**Kick-off: tilting rotary table for our machining centres**

Customers with three-axis machining centres want to machine five sides of a part in one clamping. We will offer a CNC tilting rotary table that bolts to the machine table and adds two controlled axes. Plan for 200 a year. The works cost, motors included, should stay under EUR 9,000.

**Work and motion**
- Work and fixture: up to 20 kg, centre of mass up to 100 mm above the faceplate. Cutting force: up to 500 N at the faceplate.
- Tilt: at least 90 degrees each way from level, without touching anything. Rotation: endless.
- Each axis: at least 25 rpm, and 75 N m for contouring.
- Clamped for heavy cuts, each axis holds 140 N m.
- Play at either axis: at most 90 arc seconds. It must be possible to reset it after wear without taking the axis apart.
- If power and air fail, tilted work must not drop.

**Fits**
- Existing chucks and fixtures need a 160 mm faceplate with four 12 mm T-slots (DIN 650) and a centre bore of 35 H7, 30 mm deep, with 25 mm clear through.
- The machine tables have 18 mm guide slots and T-slots at 63 or 125 mm pitch. Clamping sets are M12.
- Two 200 V servo drives are free in the cabinet, one for a 1 kW motor and one for 600 W.
- Air arrives at 5.8 bar through a G1/4 port.

**Limits**
- Along the tilt axis 510 mm, across it 570 mm, height above the machine table 340 mm. These hold at every tilt, without work.
- Mass: 150 kg at most, with motors, for the workshop crane.
- It works in flood coolant and chips: IP65.

Processes and suppliers are open. Please show how the layout follows from these points.

# The design

**Design decisions**

**1. Loads on the two axes.** I size on 25 kg and 600 N, to leave a margin. The faceplate's rim lies up to 106 mm from the tilt axis, so the tilt axis sees 600 N × 0.106 m + 245 N × 0.17 m = 105 N m. At the faceplate's rim the rotary axis sees 600 N × 0.08 m = 48 N m.

**2. A head held from one side.** The head is bolted to the end of the tilt spindle and has no outer support. A cradle with a second pedestal would be stiffer. But the table is already 458 mm long, and a pedestal of about 60 mm would make it 518, over the 510 allowed. It would also stand in front of the work. The price is an overhang: with the cutting force at the faceplate's front edge, the tilt bearing's middle sees 600 N × 0.253 m + 245 N × 0.173 m = 194 N m, before the head's own weight.

**3. Room to swing.** The head sweeps a radius of about 128 mm. With the axis 150 mm above the base, about 22 mm stay free over the machine table. The round flange passes 3 mm above the housing's front foot. The working range is 100 degrees each way. Switches trip at 102 and hardened pins stop the head at 107.

**4. The rotary motor goes inside the tilt spindle.** In front of the head its 125 mm would make the table 583 mm long. On the head's side it would reach 90 + 125 = 215 mm from the tilt axis and strike the machine table. So the spindle is hollow, with an 88 mm bore. The 60 mm motor measures 80 mm over its corners, and the space beside its flats takes the leads and the brake hose. Three spur gears carry its drive sideways to the rotary worm.

**5. The tilt motor stands beside the housing.** Above the worm it would reach 273 + 185 = 458 mm, against 340 allowed. The 570 mm of width has room for it on a shelf. Three spur gears bridge the 149 mm between motor and worm.

**6. Worm drives, 1:120 on both axes.** Direct-drive motors would have no gear play, but with their encoders they work against the cost aim, and they let go when power fails. Worms and ordinary servomotors suit both points. At 4000 rpm, 25 rpm allows at most 1:160. The 600 W motor gives 1.9 N m, and at an efficiency of 0.38 it needs at least 75 / (1.9 × 0.38) = 1:104. I take 1:120:
- tilt: 64 × 45/24
- rotary: 54 × 60/27

Lead angles of 4.27 and 4.1 degrees let the worms lock themselves, but only while thread friction stays high enough. The tilt motor has a holding brake as well; the rotary motor still lacks one.

**7. Play is set by sliding the worm.** Each worm's thread thickens by 0.03 mm per millimetre of length. Its thrust bearings sit in a sleeve under a round cover. Jack screws and cap screws move the sleeve endwise by up to 2 mm, which takes up 0.06 mm. Moving the worm towards the wheel would also close the play, but it would disturb the tooth contact. The worms are nitrided 31CrMoV9 and the throated wheels aluminium bronze, a pair that slides well in oil.

**8. Air clamps a thin disc.** Worm teeth alone would rattle within their play under an interrupted cut. A 0.8 mm spring steel disc turns with each spindle, and a ring piston pinches its lined rim against the casting. On the rotary axis 11,545 mm² × 0.58 MPa = 6.7 kN. With two faces, friction of 0.3 and a mean radius of 65.5 mm, that is 263 N m. Flexing the disc and return spring takes part of it, and I estimate 210 N m left. The disc's screws limit the torque sooner: 10 × 7.8 kN × 0.12 × 18.75 mm = 175 N m. They are therefore M5 of class 12.9 on dry faces. On the tilt axis six such screws on a 98 mm circle hold 275 N m.

**9. One crossed-roller bearing per spindle.** It takes radial load, thrust and moment in 25 mm (tilt) or 16 mm (rotary) of width. A spaced pair would deepen the head, which has only about 22 mm of swing left.

**10. Coolant out, cables through.** Lip seals close the spindles, O-rings the round covers, and liquid gasket the flat joints. The rotary motor's cables, the home lead and the brake hose run once round the tilt axis inside a welded rear box. Limited tilt needs no slip rings.

**11. Iron where it works.** A solid housing block of 312 × 153 × 273 mm would weigh 94 kg before boring. I cut away its upper corner and core rooms into its sides. Housing, head and motor adapter are GJL-300, which damps chatter.

**How it is made, at 200 a year**
- **Housing, head, adapter:** sand cast, stress relieved, then machined, with the main bores of each in one set-up, so that they agree. They need draft, fillets and cores. Patterns pay at this number; die-casting tools would not.
- **Spindles (42CrMo4):** turned and drilled. Seats, bearing shoulder and nose are ground in one holding.
- **Faceplate (C45):** turned, slotted, induction hardened and ground. It is 30 mm thick, so 10 mm remain under the T-slots.
- **Worms:** turned, threaded and nitrided, which leaves the lead true. Seats are ground.
- **Worm wheels:** turned from cast tube. The teeth are milled on five axes, so their roots are shaped for a ball cutter.
- **Spur gears:** hobbed and nitrided.
- **Brake discs and return springs:** laser cut from hardened strip, so each has one thickness.
- **Hood and rear box:** laser cut, bent, welded and painted.
- **Shared by both axes:** worm sleeve, cap, idler bush and worm bearings.

**Bought:** servomotors, bearings, seals, valves, pressure and proximity switches, sockets, sight glasses and screws.

**Order of assembly**
1. Fit bearing and wheel to each spindle. Clock the wheel true, screw it down, ream the dowel holes through both and press in the dowels.
2. Fit the tilt spindle, brake and worm into the housing, and set the play.
3. Mount the rotary motor in the tilt spindle.
4. Build up the head in the same way, and bolt it to the spindle's nose with seven M8 screws.
5. Fit adapter, idler, valves and tilt motor. Set both spur meshes of the tilt axis to 0.03 mm.
6. Clamp the cable loop and watch it over the full travel. Then close the rear box and hood.
7. Fit faceplate, pointer and covers, fill with oil and grease, run in and measure.

**Check against the brief**
- **20 kg and 500 N:** sized for 25 kg and 600 N; stiffness to be tested.
- **Tilt 90 degrees:** met, 100 each way. **Endless rotation:** met, with no stop or lead on that spindle.
- **25 rpm:** met, 4000/120 = 33 rpm, and 3000/120 = 25 at rated speed.
- **75 N m:** tilt met by calculation, 3.2 × 120 × 0.38 = 146 N m. Rotary not shown yet: 1.9 × 120 × 0.38 = 87 N m leaves 13% for the heat of a motor enclosed in the tilt spindle. Its derating must be worked out before release. Tooth friction is to be tested.
- **140 N m clamped:** met by calculation, 175 N m at the rotary disc's screws; to be tested.
- **Play of 90 arc seconds:** to be measured. The worm teeth are drawn with 0.006 mm. Allowing for 0.015 mm there, and for the spur gears' share, I expect 70 on the rotary axis and 43 on the tilt axis. Reset from outside: met, up to 0.06 mm at the teeth.
- **No drop without power and air:** not yet met on the rotary axis. The worms lock only while thread friction stays above about 0.07, and the rotary motor has no holding brake; vibration can bring the friction lower, and off-centre work can then swing down. Before release this motor must get a holding brake too, with room made for its greater length, and the hold of both axes is to be tested. Only 31 mm are free between this motor and the arm of the cable clamp, and the motor's leads bend there. So clamp, cable loop and rear box have to be laid out anew further back, with two more leads for the brake and the rear foot's bolts still within reach of a spanner. The model still lacks this brake and the room for it.
- **Faceplate, bore, guide slots, M12 bolts, drives, air port:** met: 160 mm with four 12 mm slots; 35 H7 × 30 mm, 25 mm through; 18 h7 keys; 14 mm bolt holes; 1 kW and 600 W; G1/4. The front bolt holes suit only 63 and 125 mm pitch.
- **Size:** met as drawn, 458 of 510 along the axis, 511 of 570 across and 300 of 340 mm above the machine table. Tilting adds nothing, as the head rises to 150 + 128 = 278 mm at most. The rotary motor's holding brake will push the rear box back; 52 mm are left for that along the axis.
- **150 kg:** met. The pieces as drawn add up to about 133 kg, motors included, and the specification carries that figure.
- **IP65:** to be tested. The hood's exhaust silencer is porous and has no IP rating; a rated vent must replace it first.
- **EUR 9,000:** not costed. Worm drives, sand castings and shared parts serve it. The sum is needed before release, with the wheels' 395 minutes of milling in it.

**Trade-offs, and what stays open**
- Milling the wheels' teeth takes an estimated 250 and 145 minutes. A special hob is the first saving to look at.
- The brake hose in the loop bends to an estimated 22 mm radius, against 20 allowed. It must be measured over the full travel, and the loop widened if it falls short. The loop is also looked at with each yearly oil change.
- Stopping from full speed uses an estimated 4.5 of the 5 degrees between switch and pin. That is close, so it is to be tested with the heaviest work on the faceplate. If the head reaches the pin, the drive must cap the tilt axis at 25 rpm, which cuts the 4.5 degrees to 3.4 or less.

design.py (build123d, millimetres) builds the pieces and their assembly, and ends with product, the parts list, where each made piece names the folder of its shop programs. Its other words: bodies: what moves as one, the first standing still; joins: how the copies of a body hold; joints: a tree, each at 0 in the pose drawn; stops: copies that meet at the end of a range; couples: gears, screws, belts and cables; springs: their two ends; order: each copy with the way it comes from, and how far; show: about six seconds of the product at work; stands: false if it is held, hung or bolted down; mounted: what a wall, door or bench holds; bends: pressed aside as the other moves; part_of: the larger machine; carries: the load of its use; yearly: how many are made in a year; spec: the ratings, loads, sizes and flows of such a product; harnesses: wires and cables with their ends, holds and runs, cut to length; fills: oil, gas, sand, potting or vacuum in a vessel, not drawn; tolerances: datums, sizes and fits that matter, by piece. Part 1 of 3:

FILE: design.py
"""Single-arm CNC tilting rotary table with a 160 mm faceplate, worm drives and air disc brakes."""
from collections import namedtuple
from functools import cache
from math import acos, asin, atan2, cos, degrees, hypot, pi, radians, sin, tan
from types import SimpleNamespace

from build123d import *
from build123d.topology import topo_explore_connected_faces


LEFT, RIGHT, FRONT, BACK, DOWN, UP = (-1, 0, 0), (1, 0, 0), (0, -1, 0), (0, 1, 0), (0, 0, -1), (0, 0, 1)
HANGING = (Align.CENTER, Align.CENTER, Align.MAX)
CUT = Mode.SUBTRACT
METRIC = {2: (0.4, 2.4, 4.5), 3: (0.5, 3.4, 6.5), 4: (0.7, 4.5, 8), 5: (0.8, 5.5, 9.5),
          6: (1, 6.6, 11), 8: (1.25, 9, 14), 10: (1.5, 11, 18)}  # pitch, clearance hole, counterbore
G18, G14, G12 = (9.73, 0.907), (13.16, 1.337), (20.96, 1.814)  # ISO 228 pipe threads
Holes = namedtuple("Holes", "at d depth kind pitch sink", defaults=("drill", 0, None))
Pocket = namedtuple("Pocket", "at width height radius depth")


def on(point, normal, x_dir=None):
    """A place on a face, with z out of the metal."""
    return Location(Plane(origin=point, x_dir=x_dir, z_dir=normal))


def circle(count, d, z=0, start=0, normal=UP):
    turns = [radians(start + 360 * k / count) for k in range(count)]
    return [on((d / 2 * cos(t), d / 2 * sin(t), z), normal) for t in turns]


def corners(width, height):
    return [Pos(x * width / 2, y * height / 2) for x in (-1, 1) for y in (-1, 1)]


def tapped(at, size, depth, sink=None):
    d, pitch = (size, METRIC[size][0]) if size in METRIC else size
    return Holes(at, d, depth, "tap", pitch, sink)


def tap_drill(h):
    """Diameter and depth of the hole under a thread."""
    return round(h.d - h.pitch, 1) if h.d < 14 else round(2 * (h.d - h.pitch)) / 2, round(h.depth + 3 * h.pitch, 1)


def bored(at, *steps):
    return [Holes([at], d, depth, "bore") for d, depth in steps]


def lead_in(at, d, size=1):
    """The chamfer at the mouth of a bore."""
    return Holes([at], d, size, "chamfer")


class Screws:
    """Like screws through one piece: its holes, where the heads bear, and the threads in the piece below."""

    def __init__(self, size, at, through, sunk=0):
        self.size, self.at, self.through = size, at, through
        self.d, self.length = map(int, size.split(" M")[1].split("x"))
        pitch, hole, room = METRIC[self.d]
        self.holes = Holes(at, hole, through, sink=(room, sunk) if sunk else None)
        self.seats = [p * Pos(Z=-sunk) for p in at]
        self.thread_depth = round(self.length - through + sunk + 2 * pitch, 1)

    def threads(self, place=Location(), which=slice(None)):
        return tapped([place * p * Pos(Z=-self.through) for p in self.at[which]], self.d, self.thread_depth)


TILT, TURN = 20, 2.5
TILT_SWITCH, TILT_STOP, SENSOR_GAP = 102, 107, 0.8  # beyond the working range of 100 each way, with room to stop
NARROW_LIMITS = 72, 42  # further seats for the overtravel switches, to guard large fixtures
DRAFT, EDGE_BREAK, SMALL_HOLE = 1, 0.4, 7.8

# Housing
HALF, DEPTH, HEIGHT, AXIS_Z = 156, 153, 273, 150
FOOT_OUT, FOOT_H, BOSS_R, BOSS_OUT = 38, 24, 123.5, 8
BOLT_D, BOLT_X, BOLT_Y = 14, 126, -25  # M12 bolts in T-slots at 125 or 63 pitch; on other tables, straps bear on the foot
FOOT_TAP_X = BOLT_X - BOLT_D  # the M10 holes in the foot's front keep a wall to the bolt holes
HEEL_H, HEEL_Y, HEEL_BOLT_Y, HEEL_SLOT_Y, HEEL_SLOTS = 20, 247, 172, 229, ((-100, -63), (63, BOLT_X))  # the rear foot
HEEL = [(-151, DEPTH), (150, DEPTH), (150, DEPTH + 3), (146, HEEL_Y), (-110, HEEL_Y), (-151, DEPTH + 3)]  # its bolts stand clear of the rear cover
DRUM_R, LEDGE_Z, LEDGE_SLOPE, BLEND = 124.5, 159, 28, 8
RIB_Y, RIB_Z, RIB_RAMP = 128, 269, (-58, -33)
SIGHT_Y, SIGHT_Z, SIGHT_BOSS_R, OIL_LEVEL = 103, 206, 51, 20
SIGHT_ROOM = 63, 42  # oil chamber behind the glass
KEY_W, KEY_L, KEY_H, KEY_SLOT = 18, 25, 9, 4  # 18 h7 keys for a DIN 650 slot
AIR_Z, AIR_Y = 256, 43  # supply gallery

# Head, about the tilt axis with the faceplate level
FLANGE_R, FLANGE_BACK, FLANGE_FRONT, FLANGE_SEAT, FLANGE_PAD_X = 123, -9, -31, -12, 103
TABLE_Y, BODY_R, DECK_Z, COLLAR_Z, BELLY_Z, WAIST_X = -125, 83, 35, 39, -71, 90
NOSE_Y, NOSE_BACK, NOSE_X, CHEEK_AT, CHEEK_R = -211, -158, 113, (22, -12), 64.5
WORM_Z, GEAR_FLOOR_Y, GEAR_WALL, PAD_T = -16, -34, 12, 2
PORT_AT, CABLE_AT = (-13, -36), (-37.5, 3)  # brake air and home switch lead
SWITCH_ANGLE, SWITCH_SEAT_R = 150, 64.5 + SENSOR_GAP

# Faceplate
TABLE_D, TABLE_T, TABLE_Z = 160, 30, 70
CENTRE_D, THROUGH_D, SPIGOT_D, SPIGOT_H = 35, 25, 46, 5  # 35 H7 x 30 centre bore
SLOT_W, SLOT_DEPTH, TEE_W, TEE_H, SLOT_FROM = 12, 20, 20, 8, 31  # DIN 650 T-slot 12 H7
TICK_TIP, TICK_DEPTH, TICK_SHORT, TICK_LONG = 0.14, 0.15, 2.5, 4  # a 60 degree graver's cut at each degree, every fifth longer

# Motor adapter, hood and covers
ADAPTER_FRONT, ADAPTER_BACK, ADAPTER_TOP, WALL_X, TRAY_X = 4, 214, 271, 167, 169
NECK_Y, NECK_SKEW, RAMP_SLOPE, RAMP_BACK = 21, 8.5, 32, 135
CASE_Z, CASE_X, SHELF_Z, SHELF_X, MOTOR_Z, GEAR_FLOOR_Z = 6, 287, 48, 346, 66, 46
HOOD_LEFT, HOOD_RIGHT, HOOD_TOP, HOOD_JOG, HOOD_FOOT_T = 193, 321, 287, (130, 152), 8
HOOD_LAND, HOOD_LAP_Y, HOOD_BROW, HOOD_LUG_X = 12, 30, (168, 269), 175  # the hood's sealing laps and its third foot
SHEET, BEND_R, PANEL_T, TAG_T, LAND_T = 1.5, 1.5, 4, 0.8, 3
COVER_T, COVER_GAP, TOP_COVER_D, SIDE_COVER_D, HEAD_COVER_D, DISH_D = 7, 0.8, 91, 88, 95, 70
END_COVER, HATCH, NAMEPLATE, TAG = (138, 137, 8, 8), (66, 74, 7, 2), (100, 59, 2, TAG_T), (35, 12, 1, TAG_T)
GEAR_LID, SOCKET_PANEL = (248, 124, 10, 2), (113, 235, 2, PANEL_T)
REAR_LEFT, REAR_LOW, REAR_HIGH, REAR_OUT, REAR_LIP, REAR_END_T = -112, 38, 252, 61, 16, 4
REAR_MIDDLE = (REAR_LOW + REAR_HIGH) / 2
REAR_FOLD = [(HALF - REAR_END_T, REAR_HIGH - SHEET / 2), (REAR_LEFT + SHEET / 2, REAR_HIGH - SHEET / 2), (REAR_LEFT + SHEET / 2, REAR_MIDDLE)]
MANIFOLD = (90, 70, 20)
PLUG_D, PLUG_L, PLUG_THREAD, PLUG_SLOT = 24, 14, (20, 1.5), (2.5, 1.5)

BASE = Pos(Z=KEY_H - KEY_SLOT)  # the guide keys stand out below the housing
HEAD = BASE * Pos(Z=AXIS_Z) * Rot(Y=-TILT)

# The tilt axis A and the rotary axis C: z runs from the middle of the worm wheel toward the brake
A = SimpleNamespace(
    name="Tilt", body=BASE, frame=Pos(0, 90, AXIS_Z) * Rot(X=-90), pose=-TILT, hand=1,
    bearing=(140, 200, 25), shoulder=-30, hub=153, pilot=112, neck=110, bore=88, ring=226, ring_t=12, ring_bore=164, bolts=127,
    collar=20, chamber=180, floor=21, seal=(110, 130, 12), front_seal=(200, 230, 15), brake=36, piston=200, boss=130,
    module=2.5, teeth=64, width=24, helix=4.27, centres=97, thread=50, spur=2, driver=24, idler=40, gear=45,  # 1:120
    servo=(80, 185, 70, 19, 40), key=(6, 20, 3.5), pinion_z=12)  # servo 80 flange
C = SimpleNamespace(
    name="Rotary", body=HEAD, frame=Pos(0, TABLE_Y, WORM_Z) * Rot(X=180), pose=-TURN, hand=-1,
    bearing=(80, 120, 16), shoulder=-25, hub=90, pilot=51, neck=50, bore=THROUGH_D, ring=150, ring_t=14, ring_bore=94, bolts=66,
    collar=15, chamber=108, floor=13, seal=(50, 65, 8), front_seal=(90, 110, 8), brake=25, piston=140, boss=70,
    module=1.85, teeth=54, width=20, helix=4.1, centres=63, thread=40, spur=1, driver=27, idler=38, gear=60,  # 1:120
    servo=(60, 125, 50, 14, 30), key=(5, 20, 3), pinion_z=6)  # servo 60 flange
AXES = (A, C)
BACKLASH, THROW, MOTOR_FLOAT = 0.015, 0.4, 0.3  # off each gear; the idler's eccentric and the motor's seat set each mesh to 0.03
JOURNAL, WORM_SHANK, WORM_BEARING, IDLER_BEARING = 15, 20, (15, 35, 11), (15, 28, 7)
STUD_D, BUSH_COLLAR, IDLER_CLIP = 10, (23, 2), (25, 29.4, 1.2)
SLEEVE_D, SLEEVE_FLANGE, SLEEVE_SUNK, GEAR_L, IDLER_BOSS = 42, 62, 20, 15, (19, 5)
DISC_GAP, LINING_T, LINING_W, DISC_T, STROKE = 0.2, 1, 8, 0.8, 0.2
DISC_FRONT, DISC_BACK = DISC_GAP + LINING_T, DISC_GAP + LINING_T + DISC_T
CYLINDER_L, PISTON_BACK, LID_SEAT, LID_BACK, RING_END = 11, 16, 21, 26, 28  # from the brake face
SPRING_Z, SPRING_T, SPRING_SET, NECK_SEAL = 5, 0.5, 0.3, (50, 62, 7)
MOTOR_PLATE_D, MOTOR_PLATE_T, STOP_R, STOP_PIN, DOWEL, DOWEL_TURN = 120, 10, 91, (10, 24), (6, 20), 67.5
MOTOR_PLATE_SUNK = 0.1  # under the spindle's nose, on which alone the head seats
DOG_R, DOG_LOBE, DOG_W, DOG_T = 56, 66, 8, 3
ARM_FOLD, ARM_TURN, ARM_SIDE, CLAMP = [(46, 0), (15, 0), (15, 54)], 45, -14, (46, 6, 12)  # the cable clamp on the dog ring
CLAMPED = {"home": (-19, 2.9), "hose": (-6, 4), "encoder": (2, 5), "power": (17, 6.2)}  # place along the clamp, diameter
PAIR_Z, CAP_Z, CAP_BORE = -17, 7, 29  # the worm's thrust bearings and their cap, from the sleeve's seat
DUAL_LEAD, WORM_PLAY, TAKE_UP, WORM_SEAL = 0.015, 0.006, 2, (14, 21)  # each mm of take-up takes 0.03 off the play
PRESSURE, END_RELIEF = radians(20), 0.02  # the ends of the wheel's teeth are eased to let the oil in
A.ball, C.ball, A.relief, C.relief = 2.5, 2, 0.03, 0.06  # each wheel's flanks are eased at the foot, so that its roots take a ball cutter
NIP, TIGHT, COVER_SEAT = 0.2, 0.02, (68, COVER_T + 1.5)  # gap under bearing clamps; press fits; O-ring 64 x 2
IDLER_SEAT = IDLER_BEARING[1] - 0.011  # ground M6 for a turning outer ring
GEAR_FACE, PINION_HUB, PINION_L, IDLER_FACES = 12, 10, 24, (-2, 11)
PISTON_RINGS, COVER_RING, RING_GROOVE = (7, 12), 18.5, 2.65  # O-rings: outer, inner
KEY_SEAT = Pocket(on((JOURNAL / 2, 0, -7), RIGHT, UP), 10, 5, 2.49, 3)  # DIN 6885

# Places of the drives: a worm's z runs from the floor of its gear pocket toward its round cover
MOTOR_PLATE_AT = on((0, FLANGE_SEAT, 0), FRONT, RIGHT)
A.worm, C.worm = Pos(A.centres, A.frame.position.Y, GEAR_FLOOR_Z), on((C.centres, GEAR_FLOOR_Y, WORM_Z), FRONT, RIGHT)
A.mesh, C.mesh = AXIS_Z - GEAR_FLOOR_Z - TAKE_UP, GEAR_FLOOR_Y - TABLE_Y - TAKE_UP
A.mouth, C.mouth = HEIGHT - GEAR_FLOOR_Z, GEAR_FLOOR_Y - NOSE_Y
A.nose, C.nose = FLANGE_SEAT - A.frame.position.Y, WORM_Z + TABLE_T - TABLE_Z
for a in AXES:
    a.front, a.seat = a.shoulder - a.bearing[2], a.mouth - SLEEVE_SUNK
    a.pair = a.seat + PAIR_Z - TAKE_UP
    a.nut = a.pair + 2 * WORM_BEARING[2]
    a.to_idler, a.to_motor = a.spur * (a.gear + a.idler) / 2, a.spur * (a.driver + a.idler) / 2
SPAN = hypot(C.centres, WORM_Z)
A.swing = 0
C.swing = degrees(atan2(-WORM_Z, -C.centres) + acos((SPAN**2 + C.to_idler**2 - C.to_motor**2) / (2 * SPAN * C.to_idler)))
A.motor = on((A.centres + A.to_idler + A.to_motor, A.frame.position.Y, MOTOR_Z), DOWN, RIGHT)
C.motor = MOTOR_PLATE_AT * Pos(Z=-MOTOR_PLATE_T)


def meshed(gear, teeth, place, count):
    """The place, turned so that a gear of count teeth on it meshes with the given one."""
    out, back = (gear.inverse() * place).position, (place.inverse() * gear).position
    sense = Plane(gear).z_dir.dot(Plane(place).z_dir)
    return place * Rot(Z=degrees(atan2(back.Y, back.X) + (sense * atan2(out.Y, out.X) * teeth + pi) / count))


for a in AXES:
    a.stud = a.worm * Rot(Z=a.swing) * Pos(a.to_idler, 0, -IDLER_BOSS[1]) * Rot(X=180)
    a.cover, a.cap = a.worm * Pos(Z=a.mouth), a.worm * Pos(Z=a.seat)
    a.fixed = a.body * a.frame
    a.spindle = a.fixed * Rot(Z=a.pose)
    a.cylinder, a.disc = a.fixed * Pos(Z=a.brake), a.spindle * Pos(Z=a.brake)
    a.shaft = a.body * a.worm * Pos(Z=TAKE_UP) * Rot(Z=a.hand * a.pose * a.teeth)
    a.idler_at = meshed(a.shaft, a.gear, a.body * a.stud, a.idler)
    a.rotor = meshed(a.idler_at, a.idler, a.body * a.motor, a.driver)
    a.pinion = a.rotor * Pos(Z=a.pinion_z)
    a.pinion_hub = a.spur * (a.driver - 3)
    a.grub = tapped([on((0, a.pinion_hub / 2, 5), BACK)], 4, (a.pinion_hub - a.servo[3]) / 2 + 1)
    a.post = a.stud * Pos(Y=THROW)
    a.dowels = Holes(circle(2, a.bolts, a.shoulder - NIP, DOWEL_TURN), DOWEL[0] - TIGHT, DOWEL[1] / 2 + 1, "ream")
    a.dowel_seats = a.dowels._replace(at=circle(2, a.bolts, a.width / 2, DOWEL_TURN), depth=a.width / 2 - a.shoulder)
    a.dowel_ways = Holes(a.dowel_seats.at, METRIC[DOWEL[0]][1], a.dowel_seats.depth - a.dowels.depth)  # lets reamer and dowel in
    a.lining = (a.piston - 1 - 2 * LINING_W, a.piston - 1, LINING_T)
    a.spigot = a.piston + 2  # the cylinder's mouth, which the piston's O-ring passes without touching
C.cover *= Rot(Z=90)

# Places of covers and fittings
SIDE_COVER_AT, END_COVER_AT = on((-HALF, SIGHT_Y, SIGHT_Z), LEFT, UP), on((-HALF, 78, 82), LEFT, FRONT)
HATCH_AT = on((-84.5, -83, -16), LEFT, FRONT)
TABLE_AT = Pos(0, TABLE_Y, TABLE_Z) * Rot(Z=TURN)
POINTER_AT = Pos(0, TABLE_Y, DECK_Z + 1) * Rot(Z=-38) * Pos(95, 0)
POINTER_FOLD, POINTER_W, POINTER_TAPER = [(6, -0.5), (-7, -0.5), (-13.5, 6)], 15, 3
FILLER_AT, ELBOW_AT, VENT_AT = Pos(7, 88, HEIGHT), Pos(58, 23, HEIGHT), Pos(0, 23, HEIGHT)
TAGS_AT = [Pos(x, y, HEIGHT + TAG_T) for x, y in ((5, 107), (0, 35), (86, 21))]
ARROW_AT, ARROW_SCREWS = Rot(Y=-2.5) * on((0, -19, 0), FRONT, UP), 6.5
CREST_AT = Pos(HOOD_LEFT, NECK_Y, HOOD_TOP - SHEET) * Rot(Z=NECK_SKEW)
NAMEPLATE_AT = on((257, ADAPTER_FRONT - TAG_T, 236), FRONT, RIGHT)
KEYS_AT = [on((0, y, KEY_SLOT - KEY_H), DOWN, RIGHT) for y in (15, 120)]
DRAINS_AT = on((-104, 90, 68), LEFT), on((WAIST_X, -100, WORM_Z), RIGHT)  # the head is tilted to drain
HEAD_FILLER_AT, HEAD_GLASS_AT = Pos(73, -66, DECK_Z), on((WAIST_X, -130, WORM_Z), RIGHT)  # half full, with the faceplate level
NIPPLES_AT = on((CASE_X, 90, 14), RIGHT), Rot(Y=26) * on((FLANGE_R - 11, -21, 0), RIGHT)  # fluid grease for the spur gears
SPILLS_AT = on((CASE_X, 90, 42), RIGHT), Rot(Y=3) * on((FLANGE_R, -21, 0), RIGHT)  # opened while greasing, until it shows
GEAR_LID_AT = on((160, 90, CASE_Z - GEAR_LID[3]), DOWN, RIGHT)
PANEL_AT = on((226.5, ADAPTER_BACK + PANEL_T, 167.5), BACK, LEFT)
MANIFOLD_AT = on((WALL_X + MANIFOLD[2], 79, 229), RIGHT, BACK)
VALVES_AT = [Pos(x, AIR_Z - MANIFOLD_AT.position.Z) for x in (-17, 19)]
GROMMETS_AT, GROMMET_CIRCLE = [on((HALF, 172, z), LEFT, DOWN) for z in (95, 205)], 10
SWITCH_SEATS = {limit: [Rot(Z=side * (limit + degrees(DOG_W / 2 / DOG_LOBE))) * Pos(DOG_LOBE + SENSOR_GAP + 4, 0, LID_BACK + 8)
                        for side in (-1, 0, 1)] for limit in (TILT_SWITCH, *NARROW_LIMITS)}
LIMITS_AT, SPARE_SEATS = SWITCH_SEATS[TILT_SWITCH], [p for limit in NARROW_LIMITS for p in SWITCH_SEATS[limit][::2]]
HOME_AT = Pos(0, TABLE_Y, CABLE_AT[1]) * Rot(Z=SWITCH_ANGLE) * on((SWITCH_SEAT_R, 0, 0), RIGHT)
INNER_MOTOR_AT, TIE_MOUNT = HEAD * C.motor * Pos(Z=-C.servo[1]), (10, 10, 4)
TIES_AT = [on((118, DEPTH, 135), BACK, UP), on((TRAY_X, 135, 140), RIGHT, BACK)]
ARM_AT = Rot(Z=ARM_TURN) * Pos(0, ARM_SIDE, RING_END + DOG_T / 2)
CLAMP_AT = ARM_AT * on((ARM_FOLD[2][0] + DOG_T / 2 + CLAMP[1], 0, ARM_FOLD[2][1] - CLAMP[0] / 2), BACK, UP)

SCREWS = {
    "Flange screw": Screws("ISO4762 M8x20", [Rot(Y=-t) * on((92, FLANGE_FRONT - 4, 0), FRONT)
                                             for t in (45, 90, 135, 180, 245, 270, 295)], 23, 13),
    "Faceplate screw": Screws("ISO4762 M8x35", circle(4, 64, start=45), TABLE_T, 8.5),
    "Top cover screw": Screws("ISO4762 M4x10", circle(2, 79), COVER_T, 4.5),
    "Side cover screw": Screws("ISO4762 M4x10", circle(2, 76), COVER_T, 4.5),
    "Head cover screw": Screws("ISO4762 M4x10", circle(2, 83), COVER_T, 4.5),
    "End cover screw": Screws("ISO4762 M5x12", corners(124, 120), END_COVER[3], 5.5),
    "Hatch screw": Screws("ISO7380 M4x8", corners(51, 59), HATCH[3]),
    "Pointer screw": Screws("ISO7045 M3x6", circle(2, 7, start=90), 1),
    "Nameplate screw": Screws("ISO7045 M3x4", corners(92, 51), TAG_T),
    "Tag screw": Screws("ISO7045 M2x4", circle(2, 28), TAG_T),
    "Arrow screw": Screws("ISO7045 M2x4", [Rot(Z=t) * on((FLANGE_R + TAG_T, 0, 0), RIGHT) for t in (-ARROW_SCREWS, ARROW_SCREWS)], TAG_T),
    "Adapter screw": Screws("ISO4762 M8x22", [on((TRAY_X, y, z), RIGHT)
                                              for y, z in ((13, 260), (13, 100), (136, 228), (136, 100))], TRAY_X - HALF, 3),
    "Hood screw": Screws("ISO4762 M5x16", [Pos(x, y, MOTOR_Z + HOOD_FOOT_T) for x, y in ((339, 12), (339, 118), (183, 12))], HOOD_FOOT_T),
    "Hood back screw": Screws("ISO7380 M4x8", [on((x, ADAPTER_BACK + PANEL_T + SHEET, z), BACK)
                                               for x, z in ((275, 120), (275, 260), (185, 276))], SHEET),
    "Panel screw": Screws("ISO4762 M5x12", [Pos(46, 90), Pos(46, -9), Pos(46, -108), Pos(-28, -108)], PANEL_T),
    "Rear cover screw": Screws("ISO7380 M4x10", [on((x, DEPTH + LAND_T, z), BACK) for x in (-121, -40, 40, 125)
                                                 for z in (29, 106, 184, 261) if x < REAR_LEFT or not REAR_LOW < z < REAR_HIGH], LAND_T),
    "Rear end screw": Screws("ISO4762 M5x20", [on((TRAY_X, 196, z), RIGHT) for z in (120, 232)], TRAY_X - HALF),
    "Clamp screw": Screws("ISO7380 M4x16", [on((x, CLAMP[1], 0), BACK) for x in (-12.5, 9.5)], 2 * CLAMP[1]),
    "Gear lid screw": Screws("ISO7380 M5x10", [Pos(x, y) for x in (-110, -20, 110) for y in (-56, 56)], GEAR_LID[3]),
    "Earth screw": Screws("ISO7045 M4x8", [Pos(262, 150, MOTOR_Z + 0.8)], 0.8),
    "Key screw": Screws("ISO4762 M5x12", [Location()], KEY_H, 5.5),
    "Manifold screw": Screws("ISO4762 M5x30", [Pos(-37, 9), Pos(38, -24)], MANIFOLD[2]),
    "Valve screw": Screws("ISO4762 M3x20", [Pos(x, -7, 15) for x in (-9.5, 9.5)], 15),
    "Switch screw": Screws("ISO4762 M3x12", circle(2, 18, start=90), 8),
    "Cap screw": Screws("ISO4762 M4x16", circle(4, 52, CAP_Z + 3, 45), CAP_Z + 3),
    "Motor plate screw": Screws("ISO4762 M5x12", circle(4, 104, start=45), MOTOR_PLATE_T, 5.5),
    "Tilt motor screw": Screws("ISO4762 M6x20", circle(4, 90, -8, 45, DOWN), 8),
    "Rotary motor screw": Screws("ISO4762 M5x16", circle(4, 70, -8, 45, DOWN), 8),
    "Tilt ring screw": Screws("ISO4762 M6x16", circle(8, 212, A.front - A.ring_t, normal=DOWN), A.ring_t, 6.5),
    "Rotary ring screw": Screws("ISO4762 M5x16", circle(6, 135, C.front - C.ring_t, normal=DOWN), C.ring_t, 6),
    "Tilt wheel screw": Screws("ISO4762 M6x45", circle(8, A.bolts, A.width / 2), A.width / 2 - A.shoulder, 6.5),
    "Rotary wheel screw": Screws("ISO4762 M6x40", circle(4, C.bolts, C.width / 2, 20), C.width / 2 - C.shoulder, 6.5),
    "Tilt disc screw": Screws("ISO4762 M5x40", circle(6, 98, RING_END + DOG_T), RING_END + DOG_T - DISC_FRONT),
    "Rotary disc screw": Screws("ISO4762 M5x30", circle(10, 37.5, RING_END), RING_END - DISC_FRONT, 5.5),  # class 12.9, on dry faces
    "Tilt cylinder screw": Screws("ISO7380 M5x12", [p for t in (20, 60, 120, 160) for p in circle(2, A.piston + 11, LID_BACK, t)],
                                  LID_BACK - LID_SEAT),
    "Rotary cylinder screw": Screws("ISO7380 M5x12", circle(6, C.piston + 11, LID_BACK), LID_BACK - LID_SEAT),
    **{f"{a.name} {name} screw": Screws("ISO7380 M4x5", circle(8, d, SPRING_Z, normal=DOWN), SPRING_T)
       for a in AXES for name, d in (("boss", a.boss - 10), ("piston", a.lining[0] - 10))},
    "Home dog": Screws("ISO4762 M4x8", [on((C.hub / 2, 0, WORM_Z - CABLE_AT[1]), RIGHT)], 0, 0.5),
}

# Other holes and pockets
PORT_SEAT = (11, 1.1)  # for an O-ring 8 x 1.5
STOP_ANGLE = TILT_STOP + 2 * degrees(asin(STOP_PIN[0] / 2 / STOP_R))
FIXED_STOPS = Holes([Rot(Z=t) * on((STOP_R, 0, A.front - A.ring_t), DOWN) for t in (-STOP_ANGLE, STOP_ANGLE)],
                    STOP_PIN[0] - TIGHT, A.ring_t, "ream")
MOVING_STOP = Holes([on((STOP_R, 0, A.nose), DOWN)], STOP_PIN[0] - TIGHT, A.collar, "ream")
SOCKETS = tapped([Pos(-19.5, -17.5), Pos(-19.5, 67.5), Pos(1, -62), Pos(-26, -80), Pos(8, 32)], (16, 1.5), PANEL_T)
EXHAUST = tapped([Pos(20, -96)], G18, PANEL_T)  # lets the valves' air and any condensate out of the hood
OUTLETS = tapped([p * Pos(0, -43) for p in VALVES_AT], 5, 7)
GAUGE_PORTS = tapped([on((p.position.X, -MANIFOLD[1] / 2, -10), FRONT) for p in VALVES_AT], G18, 8.5)
GALLERY = tapped([on((MANIFOLD[0] / 2, VALVES_AT[0].position.Y, -10), RIGHT)], 8, 10)
TILT_PORT = tapped([Rot(Z=-32) * Pos(85, 0, LID_BACK) * Rot(Z=120)], 5, LID_BACK - PISTON_BACK)
ROTARY_PORT = tapped([on((*PORT_AT, -MOTOR_PLATE_T), DOWN)], 5, MOTOR_PLATE_T)
SIGHT_PORT = tapped([Pos(OIL_LEVEL, 0)], G12, COVER_T)
TICK = [(TABLE_D / 2 - TICK_DEPTH + out, side * (TICK_TIP / 2 + out * tan(radians(30)))) for side, out in ((-1, 0.3), (-1, 0), (1, 0), (1, 0.3))]
TICKS = [(Rot(Z=turn), TICK_SHORT if turn % 5 else TICK_LONG) for turn in range(360)]
JACKS = tapped(circle(4, 52, CAP_Z), 5, CAP_Z - TAKE_UP)
GEAR_ROOM = Pocket(on((162.5, A.frame.position.Y, 0), DOWN, RIGHT), 231, 100, 40, GEAR_FLOOR_Z)


def passage(start, end, d, sink=None):
    way = Vector(start) - Vector(end)
    return Holes([on(start, way)], d, round(way.length, 1), sink=sink)


def axis_holes(a, mouth):
    """What a casting has for one axis: seats for the spindle, its brake and its worm."""
    front = [(a.ring, a.front + NIP), (a.bearing[1], a.shoulder), (a.chamber, a.floor), (a.seal[1], a.floor + a.seal[2]), (a.neck + 4, a.brake)]
    if a is A:
        front.insert(0, (a.front_seal[1], mouth + a.front_seal[2]))
    rear = [(a.piston + 21, LID_SEAT), (a.spigot, CYLINDER_L), (a.piston, 0)]
    entries = [(front[0][0], mouth), (a.bearing[1], a.front + (NIP if a is A else 1.5)), (a.seal[1], a.floor)]
    return [*bored(a.frame * on((0, 0, mouth), DOWN), *[(d, z - mouth) for d, z in front]),
            *bored(a.frame * Pos(Z=a.brake + 38), *[(d, 38 - z) for d, z in rear]),
            *[lead_in(a.frame * on((0, 0, z), DOWN), d, 0.8) for d, z in entries],
            *[lead_in(a.frame * Pos(Z=a.brake + z), d) for d, z in ((a.spigot, LID_SEAT), (a.piston, CYLINDER_L))],
            lead_in(a.worm * Rot(X=180), WORM_BEARING[1]),
            *bored(a.cover, COVER_SEAT, (SLEEVE_FLANGE + 1, SLEEVE_SUNK),
                   (SLEEVE_D, a.mouth - WORM_SEAL[1] - 3), (WORM_SHANK + 6, a.mouth)),
            *bored(a.worm * Rot(X=180), (WORM_BEARING[1], WORM_SEAL[1])),
            SCREWS[f"{a.name} ring screw"].threads(a.frame),
            SCREWS[f"{a.name} cylinder screw"].threads(a.frame * Pos(Z=a.brake)),
            SCREWS["Cap screw"].threads(a.cap)._replace(depth=10)]


def stud_holes(a):
    return [tapped([a.post], 8, 23), Holes([a.post], STUD_D, 7.5, "bore")]


def jack_holes(screws):
    return tapped([Rot(Z=90) * p for p in screws.at], 4, screws.through)


CABLE_WAY = passage((CABLE_AT[0] + 2, FLANGE_SEAT + 3, CABLE_AT[1]), (-71, -70, CABLE_AT[1]), 7)  # to the home switch
CABLE_SPOT = 12, 7.5  # a spot face, square to it, where its drill starts
HOLES = {
    "Housing": [
        *bored(A.cover, (TOP_COVER_D + COVER_GAP, COVER_T)), *axis_holes(A, -BOSS_OUT - A.frame.position.Y),
        *bored(SIDE_COVER_AT, (SIDE_COVER_D + COVER_GAP, COVER_T), COVER_SEAT, SIGHT_ROOM),
        passage((SIGHT_ROOM[1] - HALF, 98, 192), (-62, 98, 192), 24),  # oil to the glass
        passage((SIGHT_ROOM[1] - HALF, SIGHT_Y, 232), (-24, SIGHT_Y, 232), 10),  # and air back from it
        Holes([Pos(x, BOLT_Y, FOOT_H) for x in (-BOLT_X, BOLT_X)], BOLT_D, FOOT_H), Holes([Pos(-BOLT_X, HEEL_BOLT_Y, HEEL_H)], BOLT_D, HEEL_H),
        tapped([on((x, -FOOT_OUT, FOOT_H / 2), FRONT) for x in (-FOOT_TAP_X, FOOT_TAP_X)], 10, 15),
        tapped([Pos(-133, 142, RIB_Z), Pos(131, 17, HEIGHT)], 8, 14),  # lifting eyes
        tapped([FILLER_AT], PLUG_THREAD, PLUG_L + 3, (PLUG_D + 1, 4.5)), Holes([FILLER_AT], 18.5, 38),
        tapped([VENT_AT], 10, 14), tapped([ELBOW_AT], G14, 12.5),
        passage((HALF + 1, AIR_Y + 0.2, AIR_Z), (ELBOW_AT.position.X + 2, ELBOW_AT.position.Y, AIR_Z), 7.5),
        tapped([DRAINS_AT[0]], G18, 10, (16, 1)), Holes([DRAINS_AT[0]], 8, 80),
        SCREWS["Top cover screw"].threads(A.cover), SCREWS["Side cover screw"].threads(SIDE_COVER_AT),
        SCREWS["End cover screw"].threads(END_COVER_AT), SCREWS["Gear lid screw"].threads(GEAR_LID_AT, slice(4)),
        SCREWS["Adapter screw"].threads(), SCREWS["Rear cover screw"].threads(),
        *[SCREWS["Tag screw"].threads(p) for p in TAGS_AT], *[SCREWS["Key screw"].threads(p) for p in KEYS_AT]],
    "Head": [
        *bored(on((0, FLANGE_BACK, 0), BACK), (A.front_seal[0], FLANGE_BACK - FLANGE_SEAT)),
        *bored(C.cover, (HEAD_COVER_D + COVER_GAP, COVER_T)), *axis_holes(C, WORM_Z - COLLAR_Z), *stud_holes(C),
        *bored(C.frame * on((0, 0, C.front), DOWN), (C.bearing[1] + 5.5, 1.5)),  # O-ring under the bearing ring
        SCREWS["Flange screw"].holes, tapped([Pos(-72, -56, DECK_Z), Pos(92, -179, DECK_Z)], 8, 12),  # lifting eyes
        *bored(on((PORT_AT[0], FLANGE_SEAT, PORT_AT[1]), BACK), PORT_SEAT),
        passage((PORT_AT[0], FLANGE_SEAT, PORT_AT[1]), (PORT_AT[0], -60, -56.5), 4),
        *bored(CABLE_WAY.at[0], CABLE_SPOT), CABLE_WAY,
        tapped([HOME_AT * Pos(Z=12)], (8, 1), 27, (18, 12)), tapped([DRAINS_AT[1], HEAD_FILLER_AT], G18, 9, (16, 1)),
        Holes([HEAD_FILLER_AT], 8, 38), tapped([HEAD_GLASS_AT], G14, 9, (20, 1)),
        tapped([NIPPLES_AT[1] * Pos(Z=11)], 6, 19, (14, 11)), tapped([SPILLS_AT[1]], 6, 8), Holes([NIPPLES_AT[1], SPILLS_AT[1]], 5, 33),
        SCREWS["Head cover screw"].threads(C.cover), SCREWS["Hatch screw"].threads(HATCH_AT),
        SCREWS["Pointer screw"].threads(POINTER_AT), SCREWS["Arrow screw"].threads(ARROW_AT)],
    "Adapter": [
        SCREWS["Adapter screw"].holes, *bored(A.motor * Rot(X=180), (A.servo[2] + MOTOR_FLOAT, MOTOR_Z - GEAR_FLOOR_Z)), *stud_holes(A),
        SCREWS["Rear end screw"].holes, tapped([NIPPLES_AT[0], SPILLS_AT[0]], 6, 12),
        Holes([SCREWS["Hood back screw"].at[2] * Pos(Z=-SHEET - PANEL_T)], 6, 4),  # room for the screw's tip
        Holes(GROMMETS_AT, 20, TRAY_X - HALF), passage((HALF, AIR_Y, AIR_Z), (WALL_X, AIR_Y, AIR_Z), 4, PORT_SEAT),
        SCREWS["Tilt motor screw"].threads(A.motor), SCREWS["Manifold screw"].threads(MANIFOLD_AT)._replace(depth=14),
        SCREWS["Hood screw"].threads(), SCREWS["Earth screw"].threads(), SCREWS["Panel screw"].threads(PANEL_AT),
        SCREWS["Gear lid screw"].threads(GEAR_LID_AT, slice(4, 6))],
    "Manifold": [
        SCREWS["Manifold screw"].holes, OUTLETS, *[SCREWS["Valve screw"].threads(p) for p in VALVES_AT],
        Holes([p * Pos(0, y) for p in VALVES_AT for y in (0, -8)], 2.5, 10),
        GAUGE_PORTS, Holes(GAUGE_PORTS.at, 6, 55.5), GALLERY, Holes(GALLERY.at, 6.8, 83.5),
        Holes([on((AIR_Y - MANIFOLD_AT.position.Y, VALVES_AT[0].position.Y, -MANIFOLD[2]), DOWN)], 4.2, 11, sink=PORT_SEAT)],
    "Tilt spindle": [
        SCREWS["Flange screw"].threads(A.spindle.inverse() * HEAD), MOVING_STOP, SCREWS["Tilt wheel screw"].threads(),
        SCREWS["Motor plate screw"].threads(A.spindle.inverse() * HEAD * MOTOR_PLATE_AT),
        SCREWS["Tilt disc screw"].threads(Pos(Z=A.brake))],
    "Rotary spindle": [
        SCREWS["Faceplate screw"].threads(C.spindle.inverse() * HEAD * TABLE_AT), SCREWS["Rotary wheel screw"].threads(),
        SCREWS["Rotary disc screw"].threads(Pos(Z=C.brake))],
    "Motor plate": [
        SCREWS["Motor plate screw"].holes, Holes([Pos(*CABLE_AT)], 8, MOTOR_PLATE_T), ROTARY_PORT,
        SCREWS["Rotary motor screw"].threads(Pos(Z=-MOTOR_PLATE_T))._replace(depth=MOTOR_PLATE_T)],
    "Tilt bearing ring": [SCREWS["Tilt ring screw"].holes, FIXED_STOPS],
    "Rotary bearing ring": [SCREWS["Rotary ring screw"].holes],
    "Tilt wheel": [SCREWS["Tilt wheel screw"].holes, A.dowel_ways],
    "Rotary wheel": [SCREWS["Rotary wheel screw"].holes, SCREWS["Home dog"].threads()._replace(sink=(8, 0.5)), C.dowel_ways],
    "Tilt disc ring": [SCREWS["Tilt disc screw"].holes],
    "Rotary disc ring": [SCREWS["Rotary disc screw"].holes],
    "Tilt cylinder cover": [SCREWS["Tilt cylinder screw"].holes, SCREWS["Tilt boss screw"].threads(), TILT_PORT,
                            tapped([h for p in LIMITS_AT + SPARE_SEATS for h in SCREWS["Switch screw"].threads(p).at], 3, 5)],
    "Rotary cylinder cover": [SCREWS["Rotary cylinder screw"].holes, SCREWS["Rotary boss screw"].threads()],
    **{f"{a.name} piston": [SCREWS[f"{a.name} piston screw"].threads(Pos(Z=-SPRING_SET))] for a in AXES},
    "Worm sleeve": [SCREWS["Cap screw"].holes, JACKS],
    "Worm cap": [SCREWS["Cap screw"].holes, Holes([p * Pos(Z=3) for p in JACKS.at], 5.5, 3)],
    "Idler bush": [Holes([Pos(0, THROW, IDLER_BEARING[2] + BUSH_COLLAR[1])], STUD_D, IDLER_BEARING[2] + BUSH_COLLAR[1], "ream"),
                   Holes(circle(2, 19.2, IDLER_BEARING[2] + BUSH_COLLAR[1]), 2, BUSH_COLLAR[1])],
    "Rear end": [SCREWS["Rear end screw"].threads()._replace(depth=REAR_END_T)],
    "Top cover": [SCREWS["Top cover screw"].holes, jack_holes(SCREWS["Top cover screw"])],
    "Side cover": [SCREWS["Side cover screw"].holes, jack_holes(SCREWS["Side cover screw"]), SIGHT_PORT],
    "Head cover": [SCREWS["Head cover screw"].holes, jack_holes(SCREWS["Head cover screw"])],
    "End cover": [SCREWS["End cover screw"].holes, tapped(circle(2, 129), 4, END_COVER[3])],
    "Hood wall": [SCREWS["Hood back screw"].holes._replace(d=5), SCREWS["Nameplate screw"].threads(NAMEPLATE_AT)],
    "Hood foot": [Holes(SCREWS["Hood screw"].at[:2], 6, HOOD_FOOT_T)],
    "Hood lug": [Holes(SCREWS["Hood screw"].at[2:], 6, HOOD_FOOT_T)],
    "Socket panel": [SCREWS["Panel screw"].holes, SOCKETS, EXHAUST, SCREWS["Hood back screw"].threads(PANEL_AT.inverse())],
}
POCKETS = {
    "Housing": [
        Pocket(END_COVER_AT, END_COVER[0] + COVER_GAP, END_COVER[1] + COVER_GAP, END_COVER[2] + COVER_GAP / 2, END_COVER[3]),
        Pocket(on((110, 90, 0), DOWN, RIGHT), 150, 126, 10, CASE_Z), GEAR_ROOM,
        *[Pocket(Pos((x0 + x1) / 2, HEEL_SLOT_Y, HEEL_H), x1 - x0 + BOLT_D, BOLT_D, 6.5, HEEL_H + 1) for x0, x1 in HEEL_SLOTS]],
    "Head": [Pocket(HATCH_AT, HATCH[0] + 2, HATCH[1] + 2, HATCH[2] + 1, HATCH[3]),
             Pocket(HATCH_AT * Pos(0, 9), 38, 42, 5, 22.5)],  # room for the home switch
    "Adapter": [Pocket(MANIFOLD_AT * Pos(Z=6), MANIFOLD[0] + 4, MANIFOLD[1] + 4, 5, MANIFOLD[2] + 6)],
}
OUTER_FACES = {  # way and level of the faces whose edges a hand meets
    "Housing": [(LEFT, -HALF), (RIGHT, HALF), (FRONT, -FOOT_OUT), (FRONT, -BOSS_OUT), (BACK, DEPTH), (BACK, HEEL_Y),
                (DOWN, 0), (UP, HEEL_H), (UP, FOOT_H), (UP, RIB_Z), (UP, HEIGHT)],
    "Head": [(FRONT, NOSE_Y), (FRONT, GEAR_FLOOR_Y - GEAR_WALL), (FRONT, FLANGE_FRONT - PAD_T), (FRONT, FLANGE_FRONT), (BACK, NOSE_BACK),
             (BACK, FLANGE_BACK), (LEFT, -BODY_R - 0.5), (RIGHT, WAIST_X), (DOWN, BELLY_Z), (UP, DECK_Z), (UP, COLLAR_Z)],
    "Adapter": [(RIGHT, SHELF_X), (FRONT, ADAPTER_FRONT), (BACK, ADAPTER_BACK), (DOWN, CASE_Z), (UP, MOTOR_Z), (UP, ADAPTER_TOP)],
}
SEALED_CORNER = HALF, DEPTH, CASE_Z  # the edges of housing and adapter that cross here lie under gaskets, and stay square
NECK_FLATS = [(Plane(CREST_AT * Rot(Y=-slope)), (0, y0, z), (SHELF_X, y1, HOOD_TOP + 50))
              for slope, y0, y1, z in ((RAMP_SLOPE, -50, RAMP_BACK, ADAPTER_TOP), (90, RAMP_BACK, 300, ADAPTER_TOP), (90, DEPTH, 300, REAR_HIGH))]
HEAD_GEAR_ROOMS = [(p.position.X, p.position.Z, a) for p, a in ((C.worm, 64), (C.stud, 43), (C.motor, 38))]  # x, z, diameter


# Features
def disc(d, z0, z1, mode=Mode.ADD):
    with Locations((0, 0, max(z0, z1))):
        Cylinder(d / 2, abs(z1 - z0), align=HANGING, mode=mode)


def spin(*outline, mode=Mode.ADD):
    """Revolves an outline of (diameter, z) about z."""
    with BuildSketch(Plane.XZ) as half:
        Polygon(*[(d / 2, z) for d, z in outline], align=None)
    revolve(half.sketch, Axis.Z, mode=mode)


def groove(d0, d1, z, width):
    spin((d0, z), (d1, z), (d1, z + width), (d0, z + width), mode=CUT)


def block(x0, x1, y0, y1, z0, z1, mode=Mode.ADD):
    with Locations((x0, y0, z0)):
        Box(x1 - x0, y1 - y0, z1 - z0, align=Align.MIN, mode=mode)


def prism(plane, outline, amount, radius=0, taper=0, mode=Mode.ADD):
    with BuildSketch(plane) as section:
        Polygon(*outline, align=None)
        if radius:
            fillet(section.vertices(), radius)
    extrude(section.sketch, amount, taper=taper, mode=mode)


def hexagon(flats, z0, z1, mode=Mode.ADD, plane=Plane.XY):
    with BuildSketch(plane.offset(z0)) as section:
        RegularPolygon(flats / 2, 6, major_radius=False)
    extrude(section.sketch, z1 - z0, mode=mode)


def folded(plane, middle, width, t=SHEET, r=BEND_R):
    """A strip of sheet, bent along its middle line."""
    with BuildSketch(plane) as section:
        with BuildLine():
            FilletPolyline(*middle, radius=r + t / 2)
        trace(line_width=t)
    extrude(section.sketch, width, dir=plane.z_dir)


def drill(*sets):
    add([place * Pos(Z=-depth) * (Solid.make_cone(d / 2, d / 2 + depth, depth) if h.kind == "chamfer" else Solid.make_cylinder(d / 2, depth))
         for h in sets for place in h.at for d, depth in filter(None, [(h.d, h.depth), h.sink, h.pitch and tap_drill(h)])], mode=CUT)


def sink(*pockets):
    for p in pockets:
        with BuildSketch(p.at) as mouth:
            RectangleRounded(p.width, p.height, p.radius)
        extrude(mouth.sketch, -p.depth, mode=CUT)


def rims(part, *places):
    """The round edges about z at these (diameter, z)."""
    return [e for e in part.edges().filter_by(GeomType.CIRCLE)
            if any(abs(2 * e.radius - d) < 0.2 and (e.arc_center - Vector(0, 0, z)).length < 0.01 for d, z in places)]


def square_edges(part, outer):
    """The square outside edges of the outer faces, with the mouths of all but their small holes."""
    def is_square(edge):
        one, other = [Face(f).normal_at(edge @ 0.5) for f in topo_explore_connected_faces(edge, part)]
        return one.get_angle(other) > 50 and not part.is_inside(edge @ 0.5 + (one - other) / 20) and edge.distance_to(SEALED_CORNER) > 1

    faces = [f for f in part.faces().filter_by(GeomType.PLANE)
             if any(f.normal_at().dot(Vector(way)) > 0.999 and abs(f.center().dot(Vector(way)) - level * sum(way)) < 0.6 for way, level in outer)]
    return [edge for face in faces for wire in face.wires() if wire.length > pi * SMALL_HOLE for edge in wire.edges() if is_square(edge)]


def pitch_d(module, count, helix=0):
    return module * count / cos(radians(helix))


def teeth(module, count):
    """The section of a 20 degree involute spur gear, with a tooth on x."""
    r = pitch_d(module, count) / 2
    base, root, tip = r * cos(PRESSURE), r - 1.25 * module, r + module
    foot = max(base, r - module)

    def flank(radius, side, k):
        roll = acos(min(base / radius, 1))
        t = 2 * pi * k / count + side * (pi / 2 / count - BACKLASH / 2 / r + tan(PRESSURE) - PRESSURE - tan(roll) + roll)
        return Vector(radius * cos(t), radius * sin(t))

    with BuildSketch(mode=Mode.PRIVATE) as section:
        with BuildLine():
            add([edge for k in range(count) for edge in (
                *[Edge.make_line(flank(root, side, k), flank(foot, side, k)) for side in (-1, 1)],
                *[Edge.make_spline([flank(foot + (tip - foot) * (i / 5) ** 1.5, side, k) for i in range(6)]) for side in (-1, 1)],
                Edge.make_three_point_arc(flank(tip, -1, k), flank(tip, 0, k), flank(tip, 1, k)),
                Edge.make_line(flank(root, 1, k), flank(root, -1, k + 1)))])
        make_face()
    return section.sketch


# Castings
def scoop():
    """The hollow of the housing's upper corner, between ledge, spindle drum, sight glass boss and back rib."""
    left, top, lean = -HALF - 30, HEIGHT + 40, tan(radians(DRAFT))
    boss_y, boss_z, slope = SIGHT_Y - 1, SIGHT_Z - 1, tan(radians(LEDGE_SLOPE))
    with BuildPart() as room:
        with BuildSketch(Plane.YZ.offset(left)):
            with BuildLine():
                crown = CenterArc((boss_y, boss_z), SIGHT_BOSS_R, 90 + DRAFT, 90 - DRAFT)
                Polyline(crown @ 1, (boss_y - SIGHT_BOSS_R, 100), (-30, 100), (-30, top), (RIB_Y, top),
                         (RIB_Y, (crown @ 0).Y + (RIB_Y - (crown @ 0).X) * lean), crown @ 0)
            make_face()
        extrude(amount=-left, dir=RIGHT)
        split(bisect_by=Plane((-HALF, 0, LEDGE_Z), z_dir=(-slope, -1.2 * lean, 1)))
        with Locations(on((0, -BOSS_OUT - 30, AXIS_Z), FRONT, RIGHT)):
            Cone(DRUM_R + 170 * lean, DRUM_R - 30 * lean, 200, align=HANGING, mode=CUT)
        fillet([e for e in room.edges() if left + 1 < e.center().X < -1 and e.center().Y > -29 and e.center().Z < top - 1
                and not boss_z - 1 < e.center().Z < boss_z + 1 and abs(e.center().Y - (crown @ 0).X) > 0.1], BLEND)
    return room.part


def housing_form(stock=0):
    """The housing's cast front and scoop, on a block that reaches past its machined sides."""
    wide, nose = HALF + 10, -BOSS_OUT - stock
    with BuildPart() as form:
        with BuildSketch(Plane.YZ):
            with BuildLine():
                cove = RadiusArc((0, FOOT_H + 4 + BOSS_OUT), (-BOSS_OUT, FOOT_H + 4), BOSS_OUT + 0.5)
                Polyline(cove @ 1, (-BOSS_OUT, FOOT_H + 1.3 * stock), (-FOOT_OUT - stock, FOOT_H + stock), (-FOOT_OUT - stock, -10),
                         (DEPTH + stock, -10), (DEPTH + stock, HEIGHT + 10), (0, HEIGHT + 10), cove @ 0)
            make_face()
        extrude(amount=wide, both=True)
        with BuildSketch(Plane.XY.offset(AXIS_Z)):
            with BuildLine():
                cove = RadiusArc((BOSS_R, -BOSS_OUT), (BOSS_R + BOSS_OUT, 0), BOSS_OUT + 0.5)
                Polyline(cove @ 1, (0, 0), (0, nose), (BOSS_R - 1, nose), cove @ 0)
            make_face()
        revolve(axis=Axis((0, 0, AXIS_Z), BACK))
        add(scoop(), mode=CUT)
    return form.part


def end_room():
    """The cored room behind the end cover, with the oil drain in it"""
    with BuildPart() as room:
        prism(Plane.XZ.offset(-132), [(-190, 28), (-104, 28), (-104, 84), (-124, 120), (-124, 135), (-190, 135)], 108, radius=5)
        fillet(room.edges().filter_by(Plane.XZ), 4)
    return room.part


def side_room():
    """A cored room behind the adapter that evens the wall round the worm"""
    with BuildPart() as room:
        block(128, HALF + 20, 25, 124, 60, 240)
        fillet(room.edges(), 8)
    return room.part


def make_housing():
    with BuildPart() as housing:
        add(housing_form())
        outline = [(-HALF, 0), (HALF, 0), (HALF, HEIGHT), (RIB_RAMP[1], HEIGHT), (RIB_RAMP[0], RIB_Z), (-HALF, RIB_Z)]
        prism(Plane.XZ.offset(-DEPTH), outline, DEPTH + FOOT_OUT, mode=Mode.INTERSECT)
        add([end_room(), side_room()], mode=CUT)
        prism(Plane.XY, HEEL, HEEL_H)
        block(-KEY_W / 2, KEY_W / 2, -FOOT_OUT, HEEL_Y, 0, KEY_SLOT, CUT)
        sink(*POCKETS["Housing"])
        drill(*HOLES["Housing"])
        edges = square_edges(housing.part, OUTER_FACES["Housing"])
        chamfer([e for e in edges if e.geom_type != GeomType.CIRCLE or e.radius < FLANGE_R], EDGE_BREAK)
        with BuildPart(mode=CUT):  # the chamfer round the boss, mitred into that of the foot's step
            with BuildSketch(Plane.XY.offset(AXIS_Z)), Locations((BOSS_R - EDGE_BREAK, -BOSS_OUT)):
                Polygon((-1, -1), (1, -1), (1, 1), align=None)
            revolve(axis=Axis((0, 0, AXIS_Z), BACK))
            split(bisect_by=Plane((0, -BOSS_OUT, FOOT_H + 4 - EDGE_BREAK), z_dir=(0, -1, 1)))
    return housing.part


def head_form(stock=0):
    """The head's outside: drum, round cheek, worm boss, collar and flange."""
    lean, nose = tan(radians(DRAFT)), NOSE_Y - stock
    with BuildPart() as form:
        with BuildSketch():
            with BuildLine():
                bow = CenterArc((0, TABLE_Y), BODY_R, 180 + DRAFT, 90 - DRAFT)
                Polyline(bow @ 1, (130, TABLE_Y - BODY_R), (130, FLANGE_FRONT),
                         ((bow @ 0).X - (FLANGE_FRONT - (bow @ 0).Y) * lean, FLANGE_FRONT), bow @ 0)
            make_face()
        extrude(amount=110, both=True)
        with Locations(on((CHEEK_AT[0], NOSE_Y - 20, CHEEK_AT[1]), FRONT, RIGHT)):
            Cone(CHEEK_R + 60 * lean, CHEEK_R - 20 * lean, 80, align=HANGING)
        fillet(form.edges(Select.NEW), 10)
        block(-100, WAIST_X, nose, FLANGE_FRONT, BELLY_Z, DECK_Z, Mode.INTERSECT)
        with BuildSketch(Plane.XZ.offset(-NOSE_BACK)) as boss:
            Polygon((CHEEK_AT[0], BELLY_Z), (NOSE_X - 11, BELLY_Z), (NOSE_X + 2, BELLY_Z + 13), (NOSE_X - 2, DECK_Z - 10),
                    (NOSE_X - 12, DECK_Z), (CHEEK_AT[0], DECK_Z), align=None)
            fillet(boss.vertices().filter_by_position(Axis.X, WAIST_X, 130), 8)
        extrude(amount=NOSE_BACK - nose)
        with BuildSketch(Plane.XZ.offset(-TABLE_Y + 50)):
            with Locations(CHEEK_AT):
                Circle(CHEEK_R + 1)
            split(bisect_by=Plane.XZ.offset(-BELLY_Z))
        extrude(amount=TABLE_Y - 50 - nose)
        fillet([e for e in form.edges().filter_by(Axis.Z) if (e.center().X, e.center().Y) == (WAIST_X, NOSE_BACK)], 6)
        with BuildSketch(Plane.YZ) as flange:
            Polygon((FLANGE_FRONT, 0), (FLANGE_FRONT, -FLANGE_R), (FLANGE_BACK + stock, -FLANGE_R), (FLANGE_BACK + stock, 0), align=None)
            if not stock:
                chamfer(flange.vertices().sort_by_distance((FLANGE_FRONT, -FLANGE_R))[0], EDGE_BREAK)
        revolve(axis=Axis.Y)
        fillet([e for e in form.edges().filter_by(GeomType.LINE) if abs(e.center().Y - FLANGE_FRONT) < 0.01], 3)
        with Locations(C.worm * Pos(Z=GEAR_WALL)):
            Cone(39, 37, 16, align=HANGING)  # wall round the worm's gear
        with BuildSketch(Plane.XZ.offset(-FLANGE_FRONT - 4)):
            Circle(FLANGE_R)
            split(bisect_by=Plane.YZ.offset(FLANGE_PAD_X))
        extrude(amount=4 + PAD_T)
        with Locations((0, TABLE_Y, COLLAR_Z + stock)):
            Cone(TABLE_D / 2 + 1.5, TABLE_D / 2 + 0.5 - stock / 4, COLLAR_Z + stock - DECK_Z, align=HANGING)
    return form.part

def make_head():
    with BuildPart() as head:
        add(head_form())
        with BuildSketch(Plane.XZ.offset(-GEAR_FLOOR_Y)):
            for x, z, d in HEAD_GEAR_ROOMS:
                with Locations((x, z)):
                    Circle(d / 2)
        extrude(amount=GEAR_FLOOR_Y, mode=CUT)
        with Locations(C.stud):
            Cylinder(IDLER_BOSS[0] / 2, IDLER_BOSS[1], align=HANGING)
        sink(*POCKETS["Head"])
        drill(*HOLES["Head"])
        chamfer(square_edges(head.part, OUTER_FACES["Head"]), EDGE_BREAK)
    return head.part


def adapter_form(stock=0):
    """The adapter's wall, neck, gear case and motor shelf, reaching past its machined sides."""
    front, back, low, top = ADAPTER_FRONT - 10, ADAPTER_BACK + 10, CASE_Z - 10, HOOD_TOP + stock
    left, deck = HALF - stock, MOTOR_Z + stock
    with BuildPart() as form:
        side = [(left, low), (CASE_X, low), (CASE_X, SHELF_Z - 1), (SHELF_X, SHELF_Z + 0.5), (SHELF_X, deck),
                (WALL_X + stock, deck + 1.5 * stock), (WALL_X + stock, top), (left, top + stock / 5)]
        prism(Plane.XZ.offset(-back), side, back - front)
        prism(Plane.XY.offset(low), [(SHELF_X, HOOD_JOG[0]), (SHELF_X, back), (CASE_X, back), (CASE_X, HOOD_JOG[1] + 12)], 90, mode=CUT)
        neck = [(NECK_Y - stock, SHELF_Z), (back, SHELF_Z), (back, top), (NECK_Y - stock, top)]
        prism(Plane.YZ.offset(WALL_X), neck, HOOD_LEFT + stock - WALL_X, taper=DRAFT if stock else 0)
        near, under = HOOD_LAP_Y + 1 - stock, ADAPTER_TOP - stock
        ledge = [(near, under), (back, under), (back, top), (near, top)]
        prism(Plane.YZ.offset(WALL_X), ledge, HOOD_LEFT + HOOD_LAND + stock - WALL_X, taper=DRAFT if stock else 0)  # under the hood's top
        tray = [(30, 76), (205, 76), (205, 245), (146, 245), (146, 266), (30, 266)]
        prism(Plane.YZ.offset(TRAY_X), tray, 40, radius=6, taper=-2 * DRAFT, mode=CUT)
    return form.part


def case_room():
    """A cored room that lightens the motor shelf"""
    with BuildPart() as room:
        prism(Plane.XY.offset(-20), [(166, 158), (277, 158), (277, 204), (166, 204)], 20 + SHELF_Z, radius=8)
        fillet(room.edges().group_by(Axis.Z)[-1], 5)
    return room.part


def make_adapter():
    with BuildPart() as adapter:
        add(adapter_form())
        block(HALF, SHELF_X, ADAPTER_FRONT, ADAPTER_BACK, CASE_Z, HOOD_TOP - SHEET, Mode.INTERSECT)
        for plane, low, high in NECK_FLATS:
            with BuildPart(mode=CUT):
                block(*[v for ends in zip(low, high) for v in ends])
                split(bisect_by=plane)
        add(case_room(), mode=CUT)
        sink(GEAR_ROOM, *POCKETS["Adapter"])
        with Locations(A.stud):
            Cylinder(IDLER_BOSS[0] / 2, IDLER_BOSS[1], align=HANGING)
        drill(*HOLES["Adapter"])
        chamfer(square_edges(adapter.part, OUTER_FACES["Adapter"]), EDGE_BREAK)
    return adapter.part


# Spindles and faceplate
def make_spindle(a):
    # Hollow, with seats for seals, main bearing and wheel
    seat, end, nose = a.bearing[0], a.brake + DISC_FRONT, a.front_seal[0] - 0.03
    with BuildPart() as spindle:
        disc(nose, a.nose, a.nose + a.collar)
        if a is A:
            disc(seat + 20, a.nose, a.front)
            disc(MOTOR_PLATE_D, a.nose, a.nose + MOTOR_PLATE_T, CUT)
        else:
            disc(SPIGOT_D, a.nose, a.nose + SPIGOT_H + 0.5, CUT)
        disc(seat, a.front, a.shoulder - NIP)  # k5
        disc(a.pilot, a.front, a.width / 2)  # js5: the wheel goes on warm, and runs true
        spin((0, 0), (a.neck, 0), (a.neck, end - 4), (a.neck - 3.5, end), (0, end))  # with a lead-in for the seal's lip
        disc(a.bore, a.nose, end, CUT)
        chamfer(rims(spindle, (nose, a.nose), (seat, a.shoulder - NIP)), 0.8)
        drill(*HOLES[f"{a.name} spindle"], a.dowels)
    return spindle.part
